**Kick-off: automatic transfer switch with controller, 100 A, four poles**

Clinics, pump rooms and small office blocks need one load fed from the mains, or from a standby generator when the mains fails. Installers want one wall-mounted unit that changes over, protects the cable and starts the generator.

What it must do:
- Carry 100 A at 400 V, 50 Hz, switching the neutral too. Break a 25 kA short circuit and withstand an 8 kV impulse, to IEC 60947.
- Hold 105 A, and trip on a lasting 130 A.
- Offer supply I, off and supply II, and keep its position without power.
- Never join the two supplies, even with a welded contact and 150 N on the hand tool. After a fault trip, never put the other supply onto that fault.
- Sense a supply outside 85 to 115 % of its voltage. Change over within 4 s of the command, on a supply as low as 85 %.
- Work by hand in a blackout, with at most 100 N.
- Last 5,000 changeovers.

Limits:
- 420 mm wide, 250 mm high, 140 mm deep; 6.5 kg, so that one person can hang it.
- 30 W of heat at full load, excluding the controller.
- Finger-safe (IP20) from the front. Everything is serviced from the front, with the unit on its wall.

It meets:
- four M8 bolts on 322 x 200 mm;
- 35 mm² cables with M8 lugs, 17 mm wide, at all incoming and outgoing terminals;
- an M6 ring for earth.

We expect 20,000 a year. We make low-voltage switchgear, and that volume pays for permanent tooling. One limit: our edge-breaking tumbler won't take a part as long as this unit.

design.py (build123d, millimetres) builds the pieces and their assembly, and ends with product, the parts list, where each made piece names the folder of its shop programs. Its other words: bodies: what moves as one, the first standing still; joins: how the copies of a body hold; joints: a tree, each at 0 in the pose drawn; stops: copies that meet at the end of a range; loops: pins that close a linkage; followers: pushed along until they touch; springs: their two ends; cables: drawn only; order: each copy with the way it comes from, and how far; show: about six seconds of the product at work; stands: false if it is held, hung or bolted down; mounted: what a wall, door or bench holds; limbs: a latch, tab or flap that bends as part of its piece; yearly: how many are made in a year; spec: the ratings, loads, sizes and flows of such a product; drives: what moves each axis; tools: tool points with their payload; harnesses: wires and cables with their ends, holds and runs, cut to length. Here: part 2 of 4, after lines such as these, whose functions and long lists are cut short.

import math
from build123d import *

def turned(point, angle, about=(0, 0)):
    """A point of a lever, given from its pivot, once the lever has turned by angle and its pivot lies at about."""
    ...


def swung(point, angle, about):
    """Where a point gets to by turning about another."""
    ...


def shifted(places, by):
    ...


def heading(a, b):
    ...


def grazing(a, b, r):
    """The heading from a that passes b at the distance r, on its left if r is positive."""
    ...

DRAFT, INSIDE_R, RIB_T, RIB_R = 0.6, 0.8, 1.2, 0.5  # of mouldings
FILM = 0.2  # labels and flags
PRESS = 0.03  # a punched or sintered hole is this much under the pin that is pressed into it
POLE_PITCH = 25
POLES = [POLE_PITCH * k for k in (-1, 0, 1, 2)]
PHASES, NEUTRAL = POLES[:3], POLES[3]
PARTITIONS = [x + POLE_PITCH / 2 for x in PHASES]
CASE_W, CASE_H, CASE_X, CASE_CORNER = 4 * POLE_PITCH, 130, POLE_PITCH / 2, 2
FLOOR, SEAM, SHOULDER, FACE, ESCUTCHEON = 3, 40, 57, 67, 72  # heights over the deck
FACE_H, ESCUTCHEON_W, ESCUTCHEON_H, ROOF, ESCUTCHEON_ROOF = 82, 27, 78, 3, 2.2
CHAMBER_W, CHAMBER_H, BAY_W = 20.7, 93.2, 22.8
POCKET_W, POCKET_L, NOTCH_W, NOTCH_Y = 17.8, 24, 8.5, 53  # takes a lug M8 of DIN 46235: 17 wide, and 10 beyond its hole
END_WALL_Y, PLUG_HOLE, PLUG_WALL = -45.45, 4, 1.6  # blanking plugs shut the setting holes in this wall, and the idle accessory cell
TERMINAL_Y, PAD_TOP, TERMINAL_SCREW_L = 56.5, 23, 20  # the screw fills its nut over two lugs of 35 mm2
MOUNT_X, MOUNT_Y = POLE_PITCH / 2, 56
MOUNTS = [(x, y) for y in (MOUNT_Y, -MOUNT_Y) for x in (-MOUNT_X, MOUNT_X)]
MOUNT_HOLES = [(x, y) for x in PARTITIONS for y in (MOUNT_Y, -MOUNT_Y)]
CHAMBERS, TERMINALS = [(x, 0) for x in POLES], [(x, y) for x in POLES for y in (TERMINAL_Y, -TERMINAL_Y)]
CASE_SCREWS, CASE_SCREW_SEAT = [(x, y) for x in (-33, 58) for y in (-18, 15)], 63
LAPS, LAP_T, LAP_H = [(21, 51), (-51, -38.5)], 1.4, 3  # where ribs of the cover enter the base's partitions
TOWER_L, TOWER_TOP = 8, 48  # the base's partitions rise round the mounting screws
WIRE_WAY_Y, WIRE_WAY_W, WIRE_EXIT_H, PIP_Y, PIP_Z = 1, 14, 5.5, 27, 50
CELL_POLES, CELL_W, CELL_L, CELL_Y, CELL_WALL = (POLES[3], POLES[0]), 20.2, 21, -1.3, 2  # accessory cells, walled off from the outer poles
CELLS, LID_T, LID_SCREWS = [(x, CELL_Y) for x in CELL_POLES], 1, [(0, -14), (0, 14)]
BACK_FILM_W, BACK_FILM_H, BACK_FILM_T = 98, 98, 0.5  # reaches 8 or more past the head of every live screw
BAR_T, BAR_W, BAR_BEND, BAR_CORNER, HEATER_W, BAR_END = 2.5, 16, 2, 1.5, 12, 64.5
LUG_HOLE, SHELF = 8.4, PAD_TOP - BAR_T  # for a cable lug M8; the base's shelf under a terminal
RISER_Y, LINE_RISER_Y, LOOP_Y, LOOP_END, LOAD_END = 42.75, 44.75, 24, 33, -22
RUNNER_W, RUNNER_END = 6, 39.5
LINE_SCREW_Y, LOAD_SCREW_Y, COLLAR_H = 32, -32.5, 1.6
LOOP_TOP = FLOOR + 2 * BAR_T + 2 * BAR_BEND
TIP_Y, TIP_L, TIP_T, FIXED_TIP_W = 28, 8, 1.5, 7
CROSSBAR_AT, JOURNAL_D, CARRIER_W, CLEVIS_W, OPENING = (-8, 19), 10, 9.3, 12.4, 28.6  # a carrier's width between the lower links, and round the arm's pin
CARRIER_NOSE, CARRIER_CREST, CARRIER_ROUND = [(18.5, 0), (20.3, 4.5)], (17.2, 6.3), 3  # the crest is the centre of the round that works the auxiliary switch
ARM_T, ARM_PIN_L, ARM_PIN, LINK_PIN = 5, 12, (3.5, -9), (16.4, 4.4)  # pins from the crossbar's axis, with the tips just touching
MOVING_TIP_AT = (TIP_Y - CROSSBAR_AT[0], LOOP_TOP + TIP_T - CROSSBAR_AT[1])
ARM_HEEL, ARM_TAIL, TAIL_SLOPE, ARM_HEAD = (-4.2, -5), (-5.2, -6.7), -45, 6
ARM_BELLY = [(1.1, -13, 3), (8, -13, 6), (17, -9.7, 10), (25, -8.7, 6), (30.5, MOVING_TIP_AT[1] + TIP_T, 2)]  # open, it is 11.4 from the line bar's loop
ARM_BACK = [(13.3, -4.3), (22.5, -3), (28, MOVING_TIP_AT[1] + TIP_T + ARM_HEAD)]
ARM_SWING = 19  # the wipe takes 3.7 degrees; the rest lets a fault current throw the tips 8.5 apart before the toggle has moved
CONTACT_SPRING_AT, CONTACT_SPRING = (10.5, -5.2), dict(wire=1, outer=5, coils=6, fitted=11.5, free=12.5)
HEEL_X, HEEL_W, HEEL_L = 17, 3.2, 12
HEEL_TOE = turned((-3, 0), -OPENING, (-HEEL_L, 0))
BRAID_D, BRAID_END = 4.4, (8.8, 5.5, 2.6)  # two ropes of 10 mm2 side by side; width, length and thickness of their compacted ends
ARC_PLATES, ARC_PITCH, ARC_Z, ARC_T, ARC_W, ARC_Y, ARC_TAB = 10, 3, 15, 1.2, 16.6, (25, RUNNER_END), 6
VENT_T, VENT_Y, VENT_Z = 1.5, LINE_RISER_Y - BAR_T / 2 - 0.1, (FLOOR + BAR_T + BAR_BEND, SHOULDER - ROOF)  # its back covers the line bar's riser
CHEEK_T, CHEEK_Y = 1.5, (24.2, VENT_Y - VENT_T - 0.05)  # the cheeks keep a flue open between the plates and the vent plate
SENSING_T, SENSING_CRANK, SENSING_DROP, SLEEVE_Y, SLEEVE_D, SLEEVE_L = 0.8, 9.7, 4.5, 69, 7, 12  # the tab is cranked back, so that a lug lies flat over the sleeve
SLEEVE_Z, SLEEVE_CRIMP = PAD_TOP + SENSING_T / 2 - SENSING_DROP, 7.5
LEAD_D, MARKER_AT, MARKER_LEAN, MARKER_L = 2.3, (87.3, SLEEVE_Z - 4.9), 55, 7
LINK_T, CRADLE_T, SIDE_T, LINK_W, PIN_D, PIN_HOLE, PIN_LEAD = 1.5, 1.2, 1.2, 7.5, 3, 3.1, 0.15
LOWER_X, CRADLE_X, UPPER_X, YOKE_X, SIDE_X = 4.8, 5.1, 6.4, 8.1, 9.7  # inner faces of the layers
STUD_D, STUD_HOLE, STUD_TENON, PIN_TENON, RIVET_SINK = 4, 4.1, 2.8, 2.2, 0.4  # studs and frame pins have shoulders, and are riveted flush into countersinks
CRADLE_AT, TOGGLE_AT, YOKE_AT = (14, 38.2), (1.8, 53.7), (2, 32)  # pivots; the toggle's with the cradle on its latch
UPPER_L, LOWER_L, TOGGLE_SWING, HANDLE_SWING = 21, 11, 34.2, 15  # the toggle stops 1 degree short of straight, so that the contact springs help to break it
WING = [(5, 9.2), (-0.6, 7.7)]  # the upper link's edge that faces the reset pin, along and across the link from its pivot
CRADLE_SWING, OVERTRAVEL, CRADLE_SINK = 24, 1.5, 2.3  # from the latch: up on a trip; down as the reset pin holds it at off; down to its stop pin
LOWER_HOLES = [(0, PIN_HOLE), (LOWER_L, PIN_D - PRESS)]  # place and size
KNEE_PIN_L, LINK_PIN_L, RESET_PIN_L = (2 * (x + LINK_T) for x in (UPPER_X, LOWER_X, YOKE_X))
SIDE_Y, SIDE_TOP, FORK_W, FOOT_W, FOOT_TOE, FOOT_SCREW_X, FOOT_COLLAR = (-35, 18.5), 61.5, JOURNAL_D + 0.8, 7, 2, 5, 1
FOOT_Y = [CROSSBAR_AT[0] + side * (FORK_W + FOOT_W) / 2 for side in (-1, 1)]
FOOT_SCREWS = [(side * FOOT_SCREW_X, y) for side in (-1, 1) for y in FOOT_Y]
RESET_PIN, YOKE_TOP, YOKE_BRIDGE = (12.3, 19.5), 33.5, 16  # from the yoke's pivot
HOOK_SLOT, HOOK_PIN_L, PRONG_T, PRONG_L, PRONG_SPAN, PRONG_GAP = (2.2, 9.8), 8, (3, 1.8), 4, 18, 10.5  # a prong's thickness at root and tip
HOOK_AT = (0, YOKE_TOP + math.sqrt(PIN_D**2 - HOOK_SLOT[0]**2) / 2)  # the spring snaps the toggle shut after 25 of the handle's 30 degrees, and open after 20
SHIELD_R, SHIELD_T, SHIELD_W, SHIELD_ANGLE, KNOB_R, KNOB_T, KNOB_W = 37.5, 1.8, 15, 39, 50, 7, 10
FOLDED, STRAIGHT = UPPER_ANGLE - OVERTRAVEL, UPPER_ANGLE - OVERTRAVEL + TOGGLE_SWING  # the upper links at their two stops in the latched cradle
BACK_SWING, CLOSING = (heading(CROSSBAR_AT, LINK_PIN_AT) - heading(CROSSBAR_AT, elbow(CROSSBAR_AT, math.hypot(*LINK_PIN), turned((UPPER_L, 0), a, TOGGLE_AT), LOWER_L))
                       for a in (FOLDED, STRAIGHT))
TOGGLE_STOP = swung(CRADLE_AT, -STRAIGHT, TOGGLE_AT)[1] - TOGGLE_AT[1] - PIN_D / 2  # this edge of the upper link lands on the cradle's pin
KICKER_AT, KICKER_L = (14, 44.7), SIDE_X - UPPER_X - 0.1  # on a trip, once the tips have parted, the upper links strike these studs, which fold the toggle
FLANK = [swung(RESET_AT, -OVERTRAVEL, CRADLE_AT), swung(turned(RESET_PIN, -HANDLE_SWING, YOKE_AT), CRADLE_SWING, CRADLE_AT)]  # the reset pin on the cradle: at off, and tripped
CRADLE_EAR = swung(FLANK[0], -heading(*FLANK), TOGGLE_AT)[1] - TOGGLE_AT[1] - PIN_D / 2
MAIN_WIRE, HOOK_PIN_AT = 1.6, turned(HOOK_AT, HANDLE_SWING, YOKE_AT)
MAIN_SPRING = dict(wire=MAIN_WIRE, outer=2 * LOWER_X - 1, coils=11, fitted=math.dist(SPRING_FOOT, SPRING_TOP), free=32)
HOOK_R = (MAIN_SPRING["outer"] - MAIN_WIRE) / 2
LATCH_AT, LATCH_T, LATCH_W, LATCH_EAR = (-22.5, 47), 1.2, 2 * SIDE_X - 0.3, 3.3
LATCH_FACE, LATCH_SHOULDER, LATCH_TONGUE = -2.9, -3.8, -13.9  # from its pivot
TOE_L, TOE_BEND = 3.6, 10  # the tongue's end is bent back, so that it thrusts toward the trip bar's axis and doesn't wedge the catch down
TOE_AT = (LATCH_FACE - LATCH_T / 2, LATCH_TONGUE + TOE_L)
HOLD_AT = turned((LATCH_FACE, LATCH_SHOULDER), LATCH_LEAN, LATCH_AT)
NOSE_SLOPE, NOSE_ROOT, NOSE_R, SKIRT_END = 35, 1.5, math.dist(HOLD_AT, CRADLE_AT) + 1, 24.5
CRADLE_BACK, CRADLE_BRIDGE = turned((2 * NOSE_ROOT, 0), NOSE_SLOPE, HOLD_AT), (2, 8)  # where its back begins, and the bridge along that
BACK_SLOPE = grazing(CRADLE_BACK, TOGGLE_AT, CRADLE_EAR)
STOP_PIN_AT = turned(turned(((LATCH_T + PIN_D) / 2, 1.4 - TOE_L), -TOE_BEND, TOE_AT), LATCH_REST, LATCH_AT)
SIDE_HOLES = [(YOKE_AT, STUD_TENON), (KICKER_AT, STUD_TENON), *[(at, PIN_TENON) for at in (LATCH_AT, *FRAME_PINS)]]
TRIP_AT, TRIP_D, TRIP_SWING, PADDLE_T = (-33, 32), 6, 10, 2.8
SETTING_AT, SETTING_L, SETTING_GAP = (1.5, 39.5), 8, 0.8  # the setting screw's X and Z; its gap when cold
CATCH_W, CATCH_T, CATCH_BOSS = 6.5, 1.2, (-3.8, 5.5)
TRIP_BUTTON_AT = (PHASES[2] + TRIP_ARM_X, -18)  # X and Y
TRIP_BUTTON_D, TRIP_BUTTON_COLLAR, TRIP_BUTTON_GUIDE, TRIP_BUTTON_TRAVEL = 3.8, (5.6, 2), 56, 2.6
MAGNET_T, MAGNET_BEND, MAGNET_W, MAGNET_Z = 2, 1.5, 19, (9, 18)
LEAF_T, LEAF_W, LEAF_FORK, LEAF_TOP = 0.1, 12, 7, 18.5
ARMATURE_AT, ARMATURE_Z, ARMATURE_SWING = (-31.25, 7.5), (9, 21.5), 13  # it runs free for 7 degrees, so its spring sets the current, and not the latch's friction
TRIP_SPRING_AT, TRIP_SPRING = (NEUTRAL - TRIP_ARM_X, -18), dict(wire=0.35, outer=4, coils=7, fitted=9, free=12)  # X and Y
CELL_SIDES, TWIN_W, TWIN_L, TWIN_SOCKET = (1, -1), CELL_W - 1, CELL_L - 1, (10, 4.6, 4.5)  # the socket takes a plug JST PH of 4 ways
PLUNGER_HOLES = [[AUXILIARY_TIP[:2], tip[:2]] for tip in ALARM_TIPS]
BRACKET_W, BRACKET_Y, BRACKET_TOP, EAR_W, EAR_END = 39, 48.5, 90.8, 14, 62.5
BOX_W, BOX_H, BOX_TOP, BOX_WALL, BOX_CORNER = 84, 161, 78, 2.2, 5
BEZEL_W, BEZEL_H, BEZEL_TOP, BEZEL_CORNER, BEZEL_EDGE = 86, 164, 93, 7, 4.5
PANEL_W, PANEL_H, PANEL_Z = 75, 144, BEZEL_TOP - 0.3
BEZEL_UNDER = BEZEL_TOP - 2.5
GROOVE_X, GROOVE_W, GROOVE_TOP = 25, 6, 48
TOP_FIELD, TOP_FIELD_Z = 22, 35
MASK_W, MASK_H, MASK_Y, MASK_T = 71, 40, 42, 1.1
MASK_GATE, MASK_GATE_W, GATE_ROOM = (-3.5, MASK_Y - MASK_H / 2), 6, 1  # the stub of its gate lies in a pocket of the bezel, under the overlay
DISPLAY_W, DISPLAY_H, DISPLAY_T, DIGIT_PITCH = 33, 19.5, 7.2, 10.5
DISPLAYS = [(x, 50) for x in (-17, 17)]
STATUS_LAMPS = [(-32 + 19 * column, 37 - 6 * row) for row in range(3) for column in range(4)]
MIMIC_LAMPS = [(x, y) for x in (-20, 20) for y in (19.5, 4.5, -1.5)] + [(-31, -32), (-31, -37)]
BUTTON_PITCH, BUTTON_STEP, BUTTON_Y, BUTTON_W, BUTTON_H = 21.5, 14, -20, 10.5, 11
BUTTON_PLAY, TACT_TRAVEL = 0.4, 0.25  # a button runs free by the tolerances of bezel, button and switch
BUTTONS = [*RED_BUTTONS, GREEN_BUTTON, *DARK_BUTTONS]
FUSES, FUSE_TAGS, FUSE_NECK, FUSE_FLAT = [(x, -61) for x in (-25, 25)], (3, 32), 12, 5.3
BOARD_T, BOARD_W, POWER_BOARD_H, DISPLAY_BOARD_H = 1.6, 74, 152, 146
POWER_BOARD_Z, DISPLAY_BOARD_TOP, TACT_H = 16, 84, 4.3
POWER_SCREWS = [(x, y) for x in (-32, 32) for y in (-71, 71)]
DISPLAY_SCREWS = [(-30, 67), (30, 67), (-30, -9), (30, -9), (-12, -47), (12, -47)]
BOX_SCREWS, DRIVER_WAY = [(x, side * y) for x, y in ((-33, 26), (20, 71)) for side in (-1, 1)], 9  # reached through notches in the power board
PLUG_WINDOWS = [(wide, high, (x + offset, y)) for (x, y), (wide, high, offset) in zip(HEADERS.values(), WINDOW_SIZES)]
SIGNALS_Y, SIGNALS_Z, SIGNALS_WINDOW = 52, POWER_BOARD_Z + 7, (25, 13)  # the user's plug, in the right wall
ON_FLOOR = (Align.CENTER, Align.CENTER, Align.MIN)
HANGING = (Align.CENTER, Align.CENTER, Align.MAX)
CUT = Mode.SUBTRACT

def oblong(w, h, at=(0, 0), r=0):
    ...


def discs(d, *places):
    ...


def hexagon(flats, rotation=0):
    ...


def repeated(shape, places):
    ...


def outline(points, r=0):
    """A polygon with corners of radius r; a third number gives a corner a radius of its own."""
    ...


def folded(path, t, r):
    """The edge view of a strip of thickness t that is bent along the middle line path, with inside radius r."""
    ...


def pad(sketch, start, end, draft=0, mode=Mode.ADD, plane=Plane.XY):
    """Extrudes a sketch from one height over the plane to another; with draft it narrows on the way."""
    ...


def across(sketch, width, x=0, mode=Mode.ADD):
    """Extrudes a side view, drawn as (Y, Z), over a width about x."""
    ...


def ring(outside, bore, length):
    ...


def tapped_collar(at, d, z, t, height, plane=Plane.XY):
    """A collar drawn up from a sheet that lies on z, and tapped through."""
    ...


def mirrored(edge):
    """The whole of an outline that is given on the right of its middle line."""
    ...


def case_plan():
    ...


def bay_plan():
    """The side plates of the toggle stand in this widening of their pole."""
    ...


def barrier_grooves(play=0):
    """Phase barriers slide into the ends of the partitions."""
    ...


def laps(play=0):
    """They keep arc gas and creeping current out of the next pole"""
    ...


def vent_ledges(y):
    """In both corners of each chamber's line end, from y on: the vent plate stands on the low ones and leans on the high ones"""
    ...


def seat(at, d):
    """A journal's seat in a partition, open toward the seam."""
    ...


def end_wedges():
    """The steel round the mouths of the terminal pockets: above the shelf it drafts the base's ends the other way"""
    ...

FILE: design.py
def make_breaker_base():
    with BuildPart() as base:
        pad(case_plan(), SEAM, 0, DRAFT)
        pad(repeated(oblong(CHAMBER_W, CHAMBER_H), CHAMBERS), SEAM, FLOOR, DRAFT, CUT)
        pad(bay_plan(), SEAM, FLOOR, DRAFT, CUT)
        pad(repeated(oblong(POCKET_W, POCKET_L), TERMINALS), SEAM, PAD_TOP - 0.3, DRAFT, CUT)
        pad(repeated(oblong(BAR_W + 0.3, POCKET_L), TERMINALS), PAD_TOP, SHELF, DRAFT, CUT)  # holds the bar against its screw's torque
        pad(repeated(hexagon(13.3), TERMINALS), SHELF, SHELF - 6.9, DRAFT, CUT)  # each traps an M8 nut
        pad(discs(9, *TERMINALS), SHELF, 2 * FLOOR, DRAFT, CUT)
        pad(repeated(oblong(15, 11, r=2), TERMINALS), 0, FLOOR, DRAFT, CUT)  # cored from behind
        ribs = [(x + side * (ARC_W / 2 + 1.5), CHEEK_Y[0] - 0.8) for x in POLES for side in (-1, 1)]
        pad(repeated(oblong(2.6, 1.5), ribs), FLOOR, ARC_Z - 4, DRAFT)  # locate the arc chutes
        pad(vent_ledges(VENT_Y - VENT_T), FLOOR, VENT_Z[0], DRAFT)
        pad(vent_ledges(VENT_Y), FLOOR, SEAM, DRAFT)
        for x in POLES:  # room for the line bar's bend
            across(outline([(CHAMBER_H / 2 - 1, SHELF - 2.4), (CHAMBER_H / 2 + 1.4, SHELF), (CHAMBER_H / 2 - 1, SHELF)]), BAR_W + 0.2, x, CUT)
        rests = [(x + side * (MAGNET_W + 1) / 2, ARMATURE_AT[0] + LEAF_T / 2 + MAGNET_T + 0.95) for x in PHASES for side in (-1, 1)]
        pad(repeated(oblong(4.6, 2), rests), FLOOR, MAGNET_Z[1], DRAFT)  # each armature rests on two of these
        pad(laps(0.2), SEAM, SEAM - LAP_H - 0.3, DRAFT, CUT)
        for at, d in ((CROSSBAR_AT, JOURNAL_D), (TRIP_AT, TRIP_D)):
            across(seat(at, d), 3 * POLE_PITCH, CASE_X, CUT)
        heel = turned(HEEL_TOE, OPENING - BACK_SWING, CROSSBAR_AT)
        for side in (-1, 1):  # the crossbar's heels land on these
            pad(oblong(5, 5, (side * (HEEL_X - 1), heel[0] + 1)), FLOOR, heel[1], DRAFT)
        spring_foot = TRIP_AT[1] - TRIP_SPRING["fitted"]
        pad(oblong(6, 6, shifted([TRIP_SPRING_AT], (-0.7, 0))[0]), FLOOR, spring_foot, DRAFT)  # carries the trip spring
        pad(discs(3, TRIP_SPRING_AT), spring_foot, spring_foot + 2, 3)
        stop = TRIP_AT[1] - (TRIP_BUTTON_AT[1] + 2 - TRIP_AT[0]) * math.tan(math.radians(TRIP_SWING))
        pad(oblong(6, 4.5, shifted([TRIP_BUTTON_AT], (0.7, 0))[0]), FLOOR, stop, DRAFT)  # stops the trip bar right under the trip button
        for x, y in CASE_SCREWS:
            pad(oblong(6.8, 7, (x + math.copysign(0.3, x), y), 2), FLOOR, SEAM, DRAFT)
        pad(discs(2.5, *CASE_SCREWS), SEAM, SEAM - 11, mode=CUT)
        pad(repeated(oblong(POLE_PITCH - POCKET_W, TOWER_L), MOUNT_HOLES), SEAM, TOWER_TOP, DRAFT)  # keep the earthed screws 9 from the terminals
        pad(discs(5.4, *MOUNT_HOLES), 0, TOWER_TOP, DRAFT, CUT)
        pad(barrier_grooves(), SEAM, SHELF, DRAFT, CUT)
        pad(barrier_grooves(0.2), 0, SHELF, DRAFT, CUT)  # wider behind the parting, so that no step catches a barrier
        add(end_wedges(), mode=CUT)
        for side in (-1, 1):  # way for accessory wires down each flank
            pad(oblong(2, WIRE_WAY_W + 0.8, (CASE_X + side * (CASE_W / 2 + 0.1), WIRE_WAY_Y)), 0, SEAM, DRAFT, CUT)
        pad(oblong(CASE_W, BACK_FILM_H + 0.5, (CASE_X, 0)), 0, BACK_FILM_T, mode=CUT)
        bar_screws = [(x, y) for x in POLES for y in (LINE_SCREW_Y, LOAD_SCREW_Y)]
        with Locations(*[Location((*at, BACK_FILM_T), (180, 0, 0)) for at in bar_screws + FOOT_SCREWS]):
            CounterSinkHole(1.7, 3.36, FLOOR - BACK_FILM_T, 90)
    return base.part


def lid_plan(play=0):
    """Covers an accessory cell, with an ear for each screw"""
    x, y, ear, end = (size + play / 2 for size in (CELL_W / 2 + 0.7, CELL_L / 2 + 1, 4, LID_SCREWS[1][1] + 4))
    return mirrored([(ear, -end, 3), (ear, -y, 1), (x, -y, 1), (x, y, 1), (ear, y, 1), (ear, end, 3)])


def vault(plan, top, roof):
    """A hollow from the seam up to a roof, which its walls meet in a radius of half that roof's thickness"""
    with BuildPart(mode=Mode.PRIVATE) as hollow:
        pad(plan, SEAM, top - roof, DRAFT)
        fillet(hollow.edges().group_by(Axis.Z)[-1], roof / 2)
    return hollow.part


def make_breaker_cover():
    with BuildPart() as cover:
        pad(case_plan(), SEAM, FACE, DRAFT)
        half, end = FACE_H / 2, CASE_H / 2 + 1
        across(mirrored([(end, SEAM), (end, SHOULDER), (half + 0.2, SHOULDER, 1), (half, FACE, 5)]), CASE_W + 2, CASE_X, Mode.INTERSECT)
        pad(oblong(ESCUTCHEON_W, ESCUTCHEON_H, r=2), FACE - 3, ESCUTCHEON, 2)
        under = SHOULDER - ROOF
        pad(repeated(oblong(CHAMBER_W, CHAMBER_H), CHAMBERS), SEAM, under, DRAFT, CUT)
        for x in POLES:
            top, roof = (FACE, ROOF) if x else (ESCUTCHEON, ESCUTCHEON_ROOF)
            add(vault(oblong(CHAMBER_W, FACE_H - 9, (x, 0), 2), top, roof), mode=CUT)
        add(vault(repeated(oblong(POCKET_W, POCKET_L), TERMINALS), SHOULDER, ROOF), mode=CUT)
        for side in (-1, 1):
            pad(repeated(oblong(NOTCH_W, 20, (0, side * (NOTCH_Y + 10)), 1.5), CHAMBERS), SHOULDER, under - 1, DRAFT, CUT)  # for the terminal screws' key
            recesses = [(x, side * (EAR_END + 6.5 if (x, MOUNT_Y) in MOUNTS else MOUNT_Y + 3.5)) for x in PARTITIONS]
            pad(repeated(oblong(8, 16, r=3), recesses), SHOULDER, SHOULDER - 1.5, DRAFT, CUT)  # they leave a solid seat under each bracket's ear
        pad(vent_ledges(VENT_Y + 0.2), under, SEAM, DRAFT)
        end_walls = shifted(CHAMBERS, (0, END_WALL_Y))  # shut the load ends
        pad(repeated(oblong(CHAMBER_W + 1, PLUG_WALL), end_walls), SEAM, under, -DRAFT)
        pad(repeated(oblong(CHAMBER_W - 0.4, PLUG_WALL), end_walls), SEAM, PAD_TOP + 0.1, DRAFT)
        setting_holes = discs(PLUG_HOLE, *[(x + SETTING_AT[0], SETTING_AT[1]) for x in PHASES])
        pad(setting_holes, -END_WALL_Y - PLUG_WALL, PLUG_WALL - END_WALL_Y, mode=CUT, plane=Plane.XZ)  # the bimetals are set with the breaker shut
        pad(bay_plan(), SEAM, SIDE_TOP + 0.5, DRAFT, CUT)
        for at, d in ((CROSSBAR_AT, JOURNAL_D), (TRIP_AT, TRIP_D)):  # tongues close the journals' seats
            pad(repeated(oblong(2.4, d + 0.1), [(x + math.copysign(0.4, x), at[0]) for x in PARTITIONS]), SEAM, at[1] + d / 2 + 0.1, DRAFT)
        pad(laps(), SEAM, SEAM - LAP_H, DRAFT)
        pad(oblong(7.6, 7.6, TRIP_BUTTON_AT, 2), FACE - ROOF, TRIP_BUTTON_GUIDE, DRAFT)  # guides the trip button
        pad(discs(TRIP_BUTTON_D + 0.3, TRIP_BUTTON_AT), FACE, TRIP_BUTTON_GUIDE, mode=CUT)
        pad(repeated(oblong(POLE_PITCH / 2, TOWER_L + 0.3), MOUNT_HOLES), SEAM, TOWER_TOP, DRAFT, CUT)
        pad(discs(4.6, *MOUNT_HOLES), SHOULDER, TOWER_TOP, DRAFT, CUT)
        pad(barrier_grooves(), SHOULDER, SEAM, DRAFT, CUT)
        for x, y in CASE_SCREWS:
            pad(oblong(8.4, 10, (x - math.copysign(0.6, x), y), 2), FACE - ROOF, SEAM, DRAFT)
        cell_block = CELL_L + 2 * CELL_WALL  # each accessory cell opens to the front and to its flank only
        pad(repeated(oblong(CHAMBER_W + 1, cell_block), CELLS), SEAM, FACE - ROOF, -DRAFT)
        pad(repeated(oblong(CHAMBER_W - 0.2, cell_block), CELLS), SEAM, SEAM - PLUG_WALL, DRAFT)
        for (x, y), side, holes in zip(CELLS, CELL_SIDES, PLUNGER_HOLES):
            pad(oblong(LAP_T, cell_block, (x + side * (CHAMBER_W - 0.2 - LAP_T) / 2, y)), SEAM, SEAM - LAP_H, DRAFT)
            pad(discs(PLUG_HOLE, *shifted(holes, (x, 0))), SEAM, SEAM - PLUG_WALL, mode=CUT)
            pad(discs(6.4, *shifted(LID_SCREWS, (x, y))), FACE - ROOF, FACE - 11.5, DRAFT)
            pad(discs(2.5, *shifted(LID_SCREWS, (x, y))), FACE, FACE - 9.5, mode=CUT)
        pad(repeated(oblong(CELL_W, CELL_L, r=1), CELLS), FACE, SEAM, DRAFT, CUT)
        pad(repeated(lid_plan(0.4), CELLS), FACE, FACE - LID_T, mode=CUT)
        pad(discs(3.5, *CASE_SCREWS), SEAM, FACE, DRAFT, CUT)
        pad(discs(5.9, *CASE_SCREWS), FACE, CASE_SCREW_SEAT, DRAFT, CUT)
        swing = math.radians(HANDLE_SWING)
        slot = 2 * KNOB_R * math.sin(swing) + KNOB_T * math.cos(swing)
        pad(oblong(KNOB_W + 1, slot, (0, YOKE_AT[0])), ESCUTCHEON, FACE, mode=CUT)  # for the handle
        for side in (-1, 1):  # each flank: wire exit, knock-out and two catch holes for accessories
            flank = CASE_X + side * CASE_W / 2
            pad(oblong(7, WIRE_WAY_W - 1, (flank, WIRE_WAY_Y)), SEAM, SEAM + WIRE_EXIT_H, 2, CUT)
            across(oblong(WIRE_WAY_W + 3, 7.5, (WIRE_WAY_Y, SEAM + 8.5), 1), 1.6, flank, CUT)
            across(discs(4.5, (-PIP_Y, PIP_Z), (PIP_Y, PIP_Z)), 2, flank, CUT)
    return cover.part


def make_cell_lid():
    with BuildPart() as lid:
        pad(lid_plan() - discs(3.2, *LID_SCREWS), 0, LID_T)
    return lid.part


def make_blanking_plug():
    with BuildPart() as plug:
        pad(discs(PLUG_HOLE + 1.4), 0, 0.8)
        pad(discs(PLUG_HOLE), 0, -PLUG_WALL)
        pad(discs(PLUG_HOLE + 0.8), -PLUG_WALL, -PLUG_WALL - 0.8, 30)
    return plug.part


def make_back_film():
    with BuildPart() as film:
        pad(oblong(BACK_FILM_W, BACK_FILM_H, r=2), 0, BACK_FILM_T)
    return film.part


def make_sensing_tab():
    """A ring under a line terminal's washers, which steps back behind the cable's lug and ends in a 4.8 x 0.8 push-on tab."""
    r, end, top = BAR_W / 2 - 0.5, SLEEVE_Y - TERMINAL_Y + 6, SENSING_T / 2
    with BuildPart() as tab:
        across(folded([(-BAR_W, top), (SENSING_CRANK, top), (SENSING_CRANK, top - SENSING_DROP), (end, top - SENSING_DROP)], SENSING_T, SENSING_T), BAR_W)
        with BuildSketch() as plan:
            Circle(r)
            add(mirrored([(2.4, 0), (2.4, end, 0.8)]))
            fillet(plan.vertices().filter_by_position(Axis.Y, 1, r), 1)
            Circle(LUG_HOLE / 2, mode=CUT)
        extrude(amount=2 * SENSING_DROP, both=True, mode=Mode.INTERSECT)
    return tab.part


def make_receptacle():
    """An insulated push-on receptacle, along Y from its mouth."""
    with BuildPart() as sleeve:
        pad(discs(SLEEVE_D), 0, -SLEEVE_L, plane=Plane.XZ)
        fillet(sleeve.edges().filter_by(GeomType.CIRCLE), 0.8)
        with Locations(Plane.XZ.offset(-SLEEVE_CRIMP)):  # the waist that the crimp leaves
            Torus(SLEEVE_D / 2 + 0.9, 1.2, mode=CUT)
        pad(oblong(4.8, SENSING_T - PRESS), 0, -6.3, mode=CUT, plane=Plane.XZ)
    return sleeve.part


def make_wire_marker():
    return ring(3.8, LEAD_D, MARKER_L)


# Controller

def controller_room():
    with BuildPart() as room:
        pad(oblong(BOX_W - 2 * BOX_WALL, BOX_H - 2 * BOX_WALL, r=BOX_CORNER - BOX_WALL), BOX_TOP, BOX_WALL, 1)
        fillet(room.edges().group_by(Axis.Z)[0], INSIDE_R)
    return room.part


def make_controller_case():
    with BuildPart() as case:
        pad(oblong(BOX_W, BOX_H, r=BOX_CORNER), BOX_TOP, 0, DRAFT)
        add(controller_room(), mode=CUT)
        for x in (-GROOVE_X, GROOVE_X):
            for side in (-1, 1):  # grooves that end in windows for the bezel's hooks
                pad(oblong(GROOVE_W + 1, 6, (x, side * (BOX_H / 2 + 1.1)), 1), 0, GROOVE_TOP, DRAFT, CUT)
            pad(oblong(GROOVE_W + 0.4, 5, (x, GROOVE_TOP - 2.5)), -BOX_H, BOX_H, mode=CUT, plane=Plane.XZ)
        pad(oblong(TOP_FIELD, TOP_FIELD, (0, TOP_FIELD_Z), 2), -BOX_H / 2, 0.9 - BOX_H / 2, mode=CUT, plane=Plane.XZ)  # a sunk field between the upper grooves
        pad(discs(6.4, *POWER_SCREWS), BOX_WALL, POWER_BOARD_Z, 1)
        fillet(case.edges(Select.LAST).group_by(Axis.Z)[0], INSIDE_R)
        pad(discs(2.3, *POWER_SCREWS), POWER_BOARD_Z, 1.5, mode=CUT)
        pad(discs(4.5, *BOX_SCREWS) + [oblong(*window, 2) for window in PLUG_WINDOWS], 0, BOX_WALL, mode=CUT)
        pad(oblong(*SIGNALS_WINDOW, (SIGNALS_Y, SIGNALS_Z), 1), BOX_W / 2, BOARD_W / 2, 1, CUT, Plane.YZ)
    return case.part


def fuse_neck(play=0):
    """Its flat keeps the holder from turning with the cap"""
    return discs(FUSE_NECK + play) - oblong(FUSE_NECK, 2, (0, FUSE_FLAT + 1 + play / 2))


def panel_openings():
    return discs(3.2, *STATUS_LAMPS, *MIMIC_LAMPS) + repeated(oblong(BUTTON_W + 0.4, BUTTON_H + 0.4, r=2.7), BUTTONS) + repeated(fuse_neck(0.2), FUSES)


def mask_seat():
    return oblong(MASK_W + 0.2, MASK_H + 0.2, (0, MASK_Y), 2.6)


def make_controller_bezel():
    inner_w, inner_h = BOX_W - 2 * BOX_WALL, BOX_H - 2 * BOX_WALL
    with BuildPart() as bezel:
        pad(oblong(BEZEL_W, BEZEL_H, r=BEZEL_CORNER), BOX_TOP, BEZEL_TOP, 1)
        fillet(bezel.edges().group_by(Axis.Z)[-1], BEZEL_EDGE)
        pad(oblong(inner_w + 1.4, inner_h + 2.8, r=4.5), BOX_TOP, BEZEL_UNDER, 1, CUT)
        fillet(bezel.edges(Select.LAST).group_by(Axis.Z)[-1], 2)
        wall = inner_h / 2 - 0.6
        for side in (-1, 1):
            hook = [(wall + 1, BEZEL_UNDER), (wall + 0.85, BOX_TOP), (wall + 0.45, BOX_TOP), (wall, GROOVE_TOP - 0.2), (wall + 0.8, GROOVE_TOP - 0.2),
                    (wall + 0.8, GROOVE_TOP - 1.2), (wall - 0.4, GROOVE_TOP - 4), (wall - 1.4, GROOVE_TOP - 4), (wall - 1.85, BEZEL_UNDER)]
            for x in (-GROOVE_X, GROOVE_X):
                with BuildPart():
                    pad(oblong(GROOVE_W + 0.6, BOX_H + 4, (x, 0)), BEZEL_UNDER, 0, DRAFT)
                    across(outline([(side * y, z) for y, z in hook]), 2 * GROOVE_W, x, Mode.INTERSECT)
                pad(oblong(RIB_T, 3, (x, side * (wall + 1.3))), BEZEL_UNDER, BOX_TOP + 1, DRAFT)  # ties the hook to the rim
            for y in (-50, 0, 50):  # ribs that locate it in the case
                pad(oblong(2.6, 1.5, (side * (inner_w / 2 - 0.3), y)), BEZEL_UNDER, BOX_TOP, DRAFT)
                pad(oblong(1.6, 1.5, (side * (inner_w / 2 - 0.8), y)), BEZEL_UNDER, BOX_TOP - 3, DRAFT)
        pad(discs(6, *DISPLAY_SCREWS), BEZEL_UNDER, DISPLAY_BOARD_TOP, 1)
        fillet(bezel.edges(Select.LAST).group_by(Axis.Z)[-1], INSIDE_R)
        pad(discs(2.3, *DISPLAY_SCREWS), DISPLAY_BOARD_TOP, BEZEL_UNDER + 0.5, mode=CUT)
        pad(oblong(PANEL_W + 0.4, PANEL_H + 0.4, r=3.7), BEZEL_TOP, PANEL_Z, mode=CUT)
        pad(mask_seat() + oblong(MASK_GATE_W + 2 * GATE_ROOM, 2 * GATE_ROOM, MASK_GATE, RIB_R), PANEL_Z, PANEL_Z - MASK_T, mode=CUT)
        with BuildSketch(Plane.XY.offset(BEZEL_UNDER)):
            with Locations((0, DISPLAYS[0][1])):
                Rectangle(DISPLAYS[1][0] - DISPLAYS[0][0] + DISPLAY_W + 0.4, DISPLAY_H + 0.4)
            add(panel_openings())
        extrude(amount=BEZEL_TOP - BEZEL_UNDER, mode=CUT)
    return bezel.part


def make_panel_overlay():
    with BuildPart() as overlay:
        pad(oblong(PANEL_W, PANEL_H, r=3.5) - mask_seat() - panel_openings() - discs(15.2, *FUSES), 0, FILM)
    return overlay.part


def make_display_mask():
    with BuildPart() as mask:
        with BuildSketch():
            with Locations((0, MASK_Y)):
                RectangleRounded(MASK_W, MASK_H, 2.5)
            with Locations(*DISPLAYS):
                Rectangle(DISPLAY_W - 0.6, DISPLAY_H - 0.6, mode=CUT)
            with Locations(*STATUS_LAMPS):
                Circle(1.6, mode=CUT)
        extrude(amount=MASK_T)
    return mask.part


def make_button():
    """Z from the bezel's inner face."""
    top = BEZEL_TOP + 0.9 - BEZEL_UNDER
    with BuildPart() as button:
        pad(oblong(BUTTON_W, BUTTON_H, r=2.5), 0, top, 1)
        fillet(button.edges().group_by(Axis.Z)[-1], 0.6)
        pad(oblong(BUTTON_W + 2, BUTTON_H + 2, r=3), 0, -1)
        pad(oblong(BUTTON_W - 2.6, BUTTON_H - 2.6, r=1.2), -1, top - 1.4, 1, CUT)
        pad(discs(1.8), top - 1.4, DISPLAY_BOARD_TOP + TACT_H + BUTTON_PLAY - BEZEL_UNDER, 1)  # presses the switch
        fillet(button.edges().filter_by_position(Axis.Z, top - 1.5, top - 1.3), 0.5)
    return button.part


def make_display_board():
    with BuildPart() as board:
        with BuildSketch():
            RectangleRounded(BOARD_W, DISPLAY_BOARD_H, 2)
            with Locations(*[(x + math.copysign(4, x), y - 4) for x, y in FUSES]):
                RectangleRounded(28, 28, 3, mode=CUT)  # clear of the fuse holders
            with Locations(*DISPLAY_SCREWS):
                Circle(1.6, mode=CUT)
        extrude(amount=BOARD_T)
    return board.part


def make_power_board():
    with BuildPart() as board:
        with BuildSketch():
            RectangleRounded(BOARD_W, POWER_BOARD_H, 2)
            for x, y in BOX_SCREWS:  # a notch from the nearest edge
                edge = (math.copysign(BOARD_W / 2, x), y) if abs(x) > abs(y) else (x, math.copysign(POWER_BOARD_H / 2, y))
                SlotCenterPoint(edge, (x, y), DRIVER_WAY, mode=CUT)
            with Locations(*POWER_SCREWS):
                Circle(1.6, mode=CUT)
        extrude(amount=BOARD_T)
    return board.part


def make_display():
    with BuildPart() as display:
        Box(DISPLAY_W, DISPLAY_H, DISPLAY_T, align=ON_FLOOR)
        with BuildSketch(Plane.XY.offset(DISPLAY_T)):  # seven segments and a point for each digit
            with GridLocations(DIGIT_PITCH, 0, 3, 1):
                with Locations((-0.7, -5), (0, 0), (0.7, 5)):
                    Rectangle(3.8, 1.2)
                with Locations((-3.1, -2.5), (2.4, -2.5), (-2.4, 2.5), (3.1, 2.5)):
                    Rectangle(1.2, 3.6, rotation=-8)
                with Locations((4, -5.2)):
                    Circle(0.6)
        extrude(amount=-0.4, mode=CUT)
    return display.part


def make_lamp():
    """A 3 mm LED on its spacer."""
    with BuildPart() as lamp:
        Cylinder(1.5, PANEL_Z - DISPLAY_BOARD_TOP, align=ON_FLOOR)
        fillet(lamp.edges().sort_by(Axis.Z)[-1], 1)
        Cylinder(2, 4.4, align=ON_FLOOR)
    return lamp.part


def make_tact_case():
    with BuildPart() as case:
        Box(6, 6, 3.5, align=ON_FLOOR)
        pad(discs(3.6), 3.5, 2 - TACT_TRAVEL, mode=CUT)
    return case.part


def make_tact_plunger():
    with BuildPart() as plunger:
        pad(discs(3.5), 2, TACT_H)
    return plunger.part


def make_fuse_holder():
    """A panel holder for a fuse 5 x 20, Z from the panel's face."""
    with BuildPart() as holder:
        Cylinder(7.5, 2.5, align=ON_FLOOR)
        fillet(holder.edges().sort_by(Axis.Z)[-1], 0.8)
        pad(fuse_neck(), 0, -10)
        Cylinder(5, 26, align=HANGING)
        for side in (-1, 1):
            pad(oblong(0.5, 2.8, (side * FUSE_TAGS[0], 0)), -26, -FUSE_TAGS[1])  # solder tags
        pad(discs(9.6), 2.5, -4, mode=CUT)
        pad(discs(5.3), -4, -22, mode=CUT)
    return holder.part


def make_fuse_cap():
    with BuildPart() as cap:
        pad(discs(9.5), -4, 3)
        chamfer(cap.edges().sort_by(Axis.Z)[-1], 0.4)
        pad(oblong(7.5, 1.2), 3, 1.5, mode=CUT)
        pad(discs(5.2), -4, -2, mode=CUT)
    return cap.part


def make_fuse():
    with BuildPart() as fuse:
        Cylinder(2.4, 20, align=ON_FLOOR)
        with Locations((0, 0, 2.5), (0, 0, 17.5)):
            Cylinder(2.6, 5)
    return fuse.part


# Current path of a pole

def terminal_bar_path(riser, end):
    top, low = PAD_TOP - BAR_T / 2, FLOOR + BAR_T / 2
    return [(math.copysign(BAR_END, riser), top), (riser, top), (riser, low), (end, low)]


def make_line_bar():
    with BuildPart() as bar:
        middle = (LOOP_Y, (FLOOR + LOOP_TOP) / 2)
        loop = (discs(LOOP_TOP - FLOOR, middle) - discs(2 * BAR_BEND, middle)) & oblong(10, 20, (LOOP_Y - 5, middle[1]))
        across(folded(terminal_bar_path(LINE_RISER_Y, LOOP_Y), BAR_T, BAR_BEND), BAR_W)
        across(loop, BAR_W)  # turned back under the contact, so that a fault current repels the arm
        leg = mirrored([(BAR_W / 2, LOOP_Y), (BAR_W / 2, LOOP_END, BAR_CORNER), (RUNNER_W / 2, RUNNER_END, BAR_CORNER)])
        pad(leg, LOOP_TOP - BAR_T, LOOP_TOP)  # it ends in a runner, which leads the arc off the tip and under the plates
        fillet(bar.edges().filter_by(Axis.Z).group_by(Axis.Y)[-1], BAR_CORNER)
        pad(discs(LUG_HOLE, (0, TERMINAL_Y)), PAD_TOP, PAD_TOP - BAR_T, mode=CUT)
        tapped_collar((0, LINE_SCREW_Y), 3, FLOOR, BAR_T, COLLAR_H)
    return bar.part


def outgoing_bar(*edge):
    with BuildPart() as bar:
        across(folded(terminal_bar_path(-RISER_Y, LOAD_END), BAR_T, BAR_BEND), BAR_W + 2)
        pad(mirrored([(*corner, BAR_CORNER) for corner in ((BAR_W / 2, -BAR_END), *edge)]), 0, SEAM, mode=Mode.INTERSECT)
        pad(discs(LUG_HOLE, (0, -TERMINAL_Y)), PAD_TOP, PAD_TOP - BAR_T, mode=CUT)
        tapped_collar((0, LOAD_SCREW_Y), 3, FLOOR, BAR_T, COLLAR_H)
    return bar.part


def make_load_bar():
    """Of resistance alloy: its narrow part, 0.38 milliohm, heats the bimetal."""
    neck = BAR_W - BAR_END
    return outgoing_bar((BAR_W / 2, neck - 1.5), (HEATER_W / 2, neck + 0.5), (HEATER_W / 2, LOAD_END))


def make_neutral_bar():
    return outgoing_bar((BAR_W / 2, LOAD_END))


def contact_tip(width):
    with BuildPart() as tip:
        pad(oblong(width, TIP_L, r=0.5), 0, TIP_T)
    return tip.part


def make_fixed_tip():
    return contact_tip(FIXED_TIP_W)


def make_moving_tip():
    return contact_tip(ARM_T)


def make_contact_arm():
    end, (seat_y, seat_z), (lip, neck, crown) = MOVING_TIP_AT[0] + TIP_L / 2, CONTACT_SPRING_AT, ARM_BACK
    heel_y, heel_z = ARM_HEEL
    with BuildPart() as arm:
        seat = [lip, (lip[0], seat_z), (2 * seat_y - lip[0], seat_z), (2 * seat_y - lip[0], lip[1])]
        edge = [ARM_HEEL, ARM_TAIL, *ARM_BELLY, (end, ARM_BELLY[-1][1]), (end, crown[1], 3), (*crown, 4), neck, *seat,
                (ARM_PIN[0], heel_z - 0.4), (heel_y + 2.4, heel_z - 0.4), (heel_y + 1.6, heel_z)]
        across(outline(edge) - discs(PIN_D - PRESS, ARM_PIN), ARM_T)
    return arm.part


def make_braid():
    """One of its two compacted ends, on the outgoing bar and on the arm's tail; the limp ropes between them are cables"""
    width, length, thickness = BRAID_END
    with BuildPart() as braid:
        pad(oblong(width, thickness, (0, -thickness / 2), 0.8), 0, -length, plane=Plane.XZ)
    return braid.part


def crossbar_moulding():
    """About its axis, as it stands when the tips just touch."""
    with BuildPart() as crossbar:
        for x in POLES:  # a carrier at each pole
            pad(oblong(CARRIER_W, 60, (x, 0)), 0, 10, DRAFT)
            pad(oblong(CLEVIS_W, 60, (x, 0)), 0, -15, DRAFT)
        top = CARRIER_CREST[1] + CARRIER_ROUND
        carrier = [(-5.4, 0), (-5.3, -4, 2), (1.9, -12.7, 3), (7, -12.7, 3), *CARRIER_NOSE, (CARRIER_CREST[0] + CARRIER_ROUND, top, CARRIER_ROUND), (16.5, top), (7, top - 1.6, 3), (-5.3, 4, 2)]
        across(outline(carrier), CASE_W, CASE_X, Mode.INTERSECT)
        across(discs(JOURNAL_D), 3 * POLE_PITCH, CASE_X)
        for side in (-1, 1):  # heels stop it open, and keep it between the partitions
            pad(oblong(HEEL_W, -HEEL_TOE[0], (side * HEEL_X, HEEL_TOE[0] / 2)), 0, 4, DRAFT)
            across(outline([(-HEEL_L, 0), HEEL_TOE, (HEEL_TOE[0], 0)]), HEEL_W, side * HEEL_X, CUT)
        lip, neck, crown = (swung(at, ARM_SWING, ARM_PIN) for at in ARM_BACK)  # the arm's back, thrown open
        y, half, seat = CONTACT_SPRING_AT[0], CONTACT_SPRING["outer"] / 2 + 0.2, CONTACT_SPRING_AT[1] + CONTACT_SPRING["fitted"]
        roof = [(-10, ARM_HEEL[1]), (1.5, ARM_HEEL[1]), (y - half - 2.3, -2.5), (y - half, seat), (y + half, seat), turned((2.5, 0), heading(lip, neck), lip), neck, crown]
        with BuildPart(mode=CUT):  # each slot's roof stops the arm's heel, seats its spring and catches its back
            pad(repeated(oblong(ARM_T + 0.6, 60), CHAMBERS), -14, top, DRAFT)
            across(outline([*roof, (crown[0], -14), (-10, -14)]), CASE_W, CASE_X, Mode.INTERSECT)
    return crossbar.part


def make_crossbar():
    with BuildPart() as crossbar:
        add(crossbar_moulding())
        across(discs(PIN_HOLE, ARM_PIN), CASE_W, CASE_X, CUT)
        across(discs(PIN_HOLE, LINK_PIN), POLE_PITCH + CARRIER_W + 1, -POLE_PITCH / 2, CUT)
    return crossbar.part


def coil(spring):
    """The tube that its coils fill"""
    return ring(spring["outer"], spring["outer"] - 2 * spring["wire"], spring["fitted"])


def make_contact_spring():
    return coil(CONTACT_SPRING)


def make_arc_plate():
    half, (y0, y1) = ARC_W / 2, ARC_Y
    tab0, tab1 = y1 - 3 - ARC_TAB, y1 - 3
    with BuildPart() as plate:
        edge = [(ARM_T / 2 + 1, y0 + 9.5, 2.5), (ARM_T / 2 + 2, y0, 0.8), (half, y0, 0.8), (half, tab0, 0), (half + CHEEK_T, tab0, 0.5), (half + CHEEK_T, tab1, 0.5), (half, tab1, 0), (half, y1, 0.8)]
        pad(mirrored(edge), 0, ARC_T)
    return plate.part


def make_arc_cheek():
    top = SHOULDER - ROOF
    with BuildPart() as cheek:
        with BuildSketch(Plane.YZ):
            with Locations((sum(CHEEK_Y) / 2, (FLOOR + top) / 2)):
                RectangleRounded(CHEEK_Y[1] - CHEEK_Y[0], top - FLOOR, 1)
            with Locations(*[(ARC_Y[1] - 3 - ARC_TAB / 2, ARC_Z + ARC_T / 2 + k * ARC_PITCH) for k in range(ARC_PLATES)]):
                Rectangle(ARC_TAB - 0.04, ARC_T, mode=CUT)
        extrude(amount=CHEEK_T / 2, both=True)
    return cheek.part


def make_vent_plate():
    with BuildPart() as plate:
        with BuildSketch():
            with Locations((0, sum(VENT_Z) / 2)):
                RectangleRounded(CHAMBER_W - 0.9, VENT_Z[1] - VENT_Z[0], 0.5)
            with Locations((0, VENT_Z[1] - 8.5)), GridLocations(7.5, 6.5, 2, 2):
                Circle(1.75, mode=CUT)
        extrude(amount=VENT_T)
    return plate.part


# Toggle

def rivet_seat(face, d):
    """A countersunk hole through the sheet under that face."""
    with Locations(face):
        CounterSinkHole(d / 2, d / 2 + RIVET_SINK, LINK_T, 90)

def make_upper_link():
    """The reset pin reaches its wing only after the main spring has passed dead centre: it starts a toggle that sticks, and on welded contacts it holds the handle 4.5 degrees short of off."""
    (crest, corner), half = WING, LINK_W / 2
    with BuildPart() as link:
        edge = [(UPPER_L + half, -half, 3.5), (UPPER_L + half, TOGGLE_STOP, 5), (crest[0] + 4.5, TOGGLE_STOP, 4), (*crest, 2), (*corner, 1), (-half, 1, 2), (-half, -half, 3.5)]
        across(outline(edge) - discs(PIN_D - PRESS, (UPPER_L, 0)), LINK_T)
        for side in (-1, 1):
            rivet_seat(Plane((side * LINK_T / 2, 0, 0), z_dir=(side, 0, 0)), STUD_TENON)
    return link.part


def make_lower_link():
    with BuildPart() as link:
        with BuildSketch(Plane.YZ):
            with Locations((LOWER_L / 2, 0)):
                SlotCenterToCenter(LOWER_L, LINK_W)
            for at, d in LOWER_HOLES:
                with Locations((at, 0)):
                    Circle(d / 2, mode=CUT)
        extrude(amount=LINK_T / 2, both=True)
    return link.part


def tenon(d, sheet, riveted):
    """Its profile from the shoulder outward, as (radius, height): spread into the countersink, or as headed with the metal to fill it."""
    r = d / 2
    if riveted:
        return [(r, sheet - RIVET_SINK), (r + RIVET_SINK, sheet), (0, sheet)]
    length = sheet + RIVET_SINK**2 * (r + RIVET_SINK / 3) / r**2
    return [(r, length), (0, length)]


def stud_profile(journal, sheet, root, riveted, d=STUD_D, tenon_d=STUD_TENON):
    """Z from its shoulder. A root fills the countersink of a sheet that has one on each face."""
    r, neck = d / 2, tenon_d / 2
    shoulder = [(neck + root, 0), (neck, root)] if root else [(neck, 0)]
    return [(0, -journal), (r - PIN_LEAD, -journal), (r, PIN_LEAD - journal), (r, 0), *shoulder, *tenon(tenon_d, sheet, riveted)]


def toggle_stud_profile(riveted=True):
    return stud_profile(UPPER_X - CRADLE_X, LINK_T, RIVET_SINK, riveted)


def yoke_stud_profile(riveted=True):
    return stud_profile(SIDE_X - YOKE_X, SIDE_T, 0, riveted)


def kicker_stud_profile(riveted=True):
    return stud_profile(KICKER_L, SIDE_T, 0, riveted)


def latch_stud_profile(riveted=True):
    return stud_profile(SIDE_X - YOKE_X, SIDE_T, 0, riveted, PIN_D, PIN_TENON)


def frame_pin_profile(riveted=True):
    """Z from its middle. Its shoulders space the side plates."""
    end = shifted([(PIN_D / 2, 0), (PIN_TENON / 2, 0), *tenon(PIN_TENON, SIDE_T, riveted)], (0, SIDE_X))
    return [(r, -z) for r, z in end[::-1]] + end


def revolved(profile):
    with BuildPart() as pin:
        revolve(Plane.XZ * outline(profile), Axis.Z)
    return pin.part


def make_toggle_stud():
    return revolved(toggle_stud_profile())


def make_yoke_stud():
    return revolved(yoke_stud_profile())


def make_kicker_stud():
    return revolved(kicker_stud_profile())


def make_latch_stud():
    return revolved(latch_stud_profile())


def make_frame_pin():
    return revolved(frame_pin_profile())


def make_knee_pin():
    return make_dowel(PIN_D, KNEE_PIN_L, PIN_LEAD)


def make_link_pin():
    return make_dowel(PIN_D, LINK_PIN_L, PIN_LEAD)


def make_reset_pin():
    return make_dowel(PIN_D, RESET_PIN_L, PIN_LEAD)


def cradle_side(stock):
    """As latched. The arc under the nose keeps the latch aside while tripped; behind it are the ledge for the stop pin, and the edge on which the folded knee lies."""
    tip, root = (turned((along, stock), NOSE_SLOPE, HOLD_AT) for along in (-4, NOSE_ROOT))
    brow, hip = (turned((along, CRADLE_EAR), heading(*FLANK), TOGGLE_AT) for along in (0, 17))
    boss, belly = (turned((along, -CRADLE_EAR), heading(TOGGLE_AT, CRADLE_AT), CRADLE_AT) for along in (0, -3.6))
    arch, heel = (turned((UPPER_L + along, -LINK_W / 2 - 0.03), FOLDED, TOGGLE_AT) for along in (-4.2, 2.6))
    ledge = shifted([(3, PIN_D / 2), (-2.2, PIN_D / 2)], swung(STOP_PIN_AT, -CRADLE_SINK, CRADLE_AT))
    with BuildSketch() as side:
        add(outline([tip, root, CRADLE_BACK, turned((0, CRADLE_EAR), BACK_SLOPE, TOGGLE_AT), brow, (*hip, 6), turned((0, CRADLE_EAR), grazing(hip, CRADLE_AT, CRADLE_EAR), CRADLE_AT),
                     boss, (*belly, 2), (1, 38, 10), (*arch, 3), (*heel, 1.2), (*ledge[0], 2), (*ledge[1], 1.5), (-19.6, SKIRT_END, 1), (-28, SKIRT_END)]))
        add(discs(2 * NOSE_R, CRADLE_AT), mode=Mode.INTERSECT)
        fillet(side.vertices().group_by(Axis.Y)[0].sort_by(Axis.X)[0], 0.8)
        add(discs(2 * CRADLE_EAR, TOGGLE_AT, CRADLE_AT))
    return side.sketch


def make_cradle(stock=0):
    """The stock is ground off its noses."""
    x, (start, end) = CRADLE_X + CRADLE_T / 2, CRADLE_BRIDGE
    along_back = Plane((0, *CRADLE_BACK), (-1, 0, 0), (0, *turned((1, 0), BACK_SLOPE)))
    with BuildPart() as cradle:
        for side in (-1, 1):
            across(cradle_side(stock) - discs(PIN_HOLE, CRADLE_AT) - discs(STUD_HOLE, TOGGLE_AT), CRADLE_T, side * x)
        pad(folded([(-x, -1), (-x, 1.5 * CRADLE_T), (x, 1.5 * CRADLE_T), (x, -1)], CRADLE_T, CRADLE_T), start, end, plane=along_back)
    return cradle.part


def make_handle_yoke():
    """About its pivot."""
    x, top = YOKE_X + LINK_T / 2, YOKE_TOP - LINK_T / 2
    half, neck = YOKE_BRIDGE / 2, YOKE_TOP - PRONG_L - 1.5
    with BuildPart() as yoke:
        pad(folded([(-x, -5), (-x, top), (x, top), (x, -5)], LINK_T, 1.2), -30, 30, plane=Plane.XZ)
        lobe = [(5.4, 20.1, 2.4), (13.9, 14.8, 3), (17, 20, 3), (13.5, 25, 4)]  # carries the reset pin over the kicker
        side_view = [(-4, -4.3, 3.8), (4, -4.3, 3.8), *lobe, (half, neck, 2), (half, YOKE_TOP), (-half, YOKE_TOP), (-half, 15, 10)]
        across(outline(side_view) - discs(STUD_HOLE) - discs(PIN_D - PRESS, RESET_PIN), 2 * SIDE_X, mode=Mode.INTERSECT)
        with BuildSketch(Plane.XY.offset(YOKE_TOP)) as cross:  # the hook pin lies in one slot, and the main spring's hook passes through the other
            RectangleRounded(*HOOK_SLOT, 0.8)
            RectangleRounded(HOOK_PIN_L + 0.6, HOOK_SLOT[0], 0.5)
            fillet(cross.vertices().sort_by_distance((0, 0, 0))[:4], 0.5)
        extrude(amount=-LINK_T, mode=CUT)
    return yoke.part


def make_breaker_handle():
    half, tip = (YOKE_BRIDGE / 2 + t for t in PRONG_T)
    with BuildPart() as handle:
        fan = outline([(0, 0), turned((0, 2 * SHIELD_R), -SHIELD_ANGLE), turned((0, 2 * SHIELD_R), SHIELD_ANGLE)])
        shield = (discs(2 * SHIELD_R) - discs(2 * (SHIELD_R - SHIELD_T))) & fan
        hub = mirrored([(tip, YOKE_TOP - PRONG_L), (half - 0.1, YOKE_TOP), (half, SHIELD_R)]) & discs(2 * SHIELD_R)
        across(shield, SHIELD_W)
        across(hub, PRONG_SPAN)
        across(oblong(YOKE_BRIDGE - 0.08, PRONG_L, (0, YOKE_TOP - PRONG_L / 2)), PRONG_SPAN, mode=CUT)  # four prongs straddle the yoke; the cover keeps them on
        pad(oblong(PRONG_GAP, 2 * half), YOKE_TOP - PRONG_L, YOKE_TOP - LINK_T, DRAFT, CUT)
        pad(oblong(KNOB_W, KNOB_T, r=1), SHIELD_R - 1, KNOB_R, DRAFT)
        fillet(handle.edges().group_by(Axis.Z)[-1], 0.8)
        hook = (0, HOOK_AT[1] + (PIN_D + MAIN_WIRE) / 2 - HOOK_R)
        pad(oblong(KNOB_W - 2, KNOB_T + 3.4, r=2), SHIELD_R - 1, SHIELD_R + 1.2, 15)  # a wall over the spring's hook
        pad(oblong(KNOB_W - 4, KNOB_T - 4, r=0.8), YOKE_TOP, KNOB_R - 2.2, DRAFT, CUT)
        across(discs(MAIN_SPRING["outer"] + 1.2, hook), MAIN_WIRE + 0.9, mode=CUT)
        pad(oblong(HOOK_PIN_L + 0.5, PIN_D + 0.4), YOKE_TOP, HOOK_AT[1] + PIN_D / 2 + 0.3, DRAFT, CUT)  # keeps the hook pin in its slot
    return handle.part


def make_side_plate():
    """The right one. It stands astride the crossbar on two feet, which are screwed to the base from behind."""
    (y0, y1), x, sole = SIDE_Y, SIDE_X + SIDE_T / 2, FLOOR + SIDE_T / 2
    rear, front = FOOT_Y[0] - FOOT_W / 2, FOOT_Y[1] + FOOT_W / 2
    with BuildPart() as plate:
        pad(folded([(x, SIDE_TOP), (x, sole), (FOOT_TOE, sole)], SIDE_T, SIDE_T), -y1, -y0, plane=Plane.XZ)
        fork = discs(FORK_W, CROSSBAR_AT) + oblong(FORK_W, CROSSBAR_AT[1], (CROSSBAR_AT[0], CROSSBAR_AT[1] / 2))
        side_view = outline([(front, 0), (front, 22, 4), (y1, 35), (y1, SIDE_TOP), (y0, SIDE_TOP), (y0, 43), (rear, 24, 4), (rear, 0)], 1)
        across(side_view - fork, BAY_W, mode=Mode.INTERSECT)
        fillet(plate.edges().filter_by(Axis.Z).group_by(Axis.X)[0], 1)
        for at, d in SIDE_HOLES:
            rivet_seat(Plane((SIDE_X + SIDE_T, *at), z_dir=(1, 0, 0)), d)
        for y in FOOT_Y:
            tapped_collar((FOOT_SCREW_X, y), 3, FLOOR, SIDE_T, FOOT_COLLAR)
    return plate.part


def make_left_side_plate():
    with BuildPart() as plate:
        mirror(make_side_plate(), Plane.YZ)
    return plate.part


def make_main_spring():
    """The tube that its coils fill, between two full loops that end at the middle of their wire"""
    length, neck = MAIN_SPRING["fitted"], 2 * HOOK_R - MAIN_WIRE / 2
    with BuildPart() as spring:
        pad(discs(MAIN_SPRING["outer"]) - discs(2 * HOOK_R - MAIN_WIRE), neck, length - neck)
        with Locations(Plane.XZ), Locations((0, HOOK_R), (0, length - HOOK_R)):
            Torus(HOOK_R, MAIN_WIRE / 2)
        Cylinder(2 * HOOK_R, length, align=ON_FLOOR, mode=Mode.INTERSECT)
    return spring.part


# Trip unit

def make_latch(stock=0):
    """About its pivot. The cradle swings up between its ears. The shoulders, ground to size, hold the noses; the tongue reaches down between them, and its toe rests on the catch."""
    x, web = (LATCH_W - LATCH_T) / 2, LATCH_FACE - LATCH_T / 2
    half, tongue, shoulder, root = x - 1.5 * LATCH_T, CATCH_W / 2, LATCH_SHOULDER - stock, LATCH_SHOULDER - LATCH_T
    with BuildPart() as latch:
        pad(folded([(-x, LATCH_EAR), (-x, web), (x, web), (x, LATCH_EAR)], LATCH_T, LATCH_T), -LATCH_EAR, LATCH_EAR)
        fillet(latch.edges().filter_by(Axis.X).group_by(Axis.Y)[-1], 3)
        pad(mirrored([(half, -LATCH_EAR), (half, shoulder, 0.4), (tongue, shoulder, 0.6), (tongue, root)]), LATCH_T - LATCH_FACE, -LATCH_FACE, plane=Plane.XZ)
        across(folded([(web, root), TOE_AT, turned((0, -TOE_L), -TOE_BEND, TOE_AT)], LATCH_T, LATCH_T), CATCH_W)
        fillet(latch.faces().sort_by(Axis.Z)[0].edges().sort_by(SortBy.LENGTH)[:2], 0.6)
        across(discs(PIN_HOLE), LATCH_W, mode=CUT)
    return latch.part
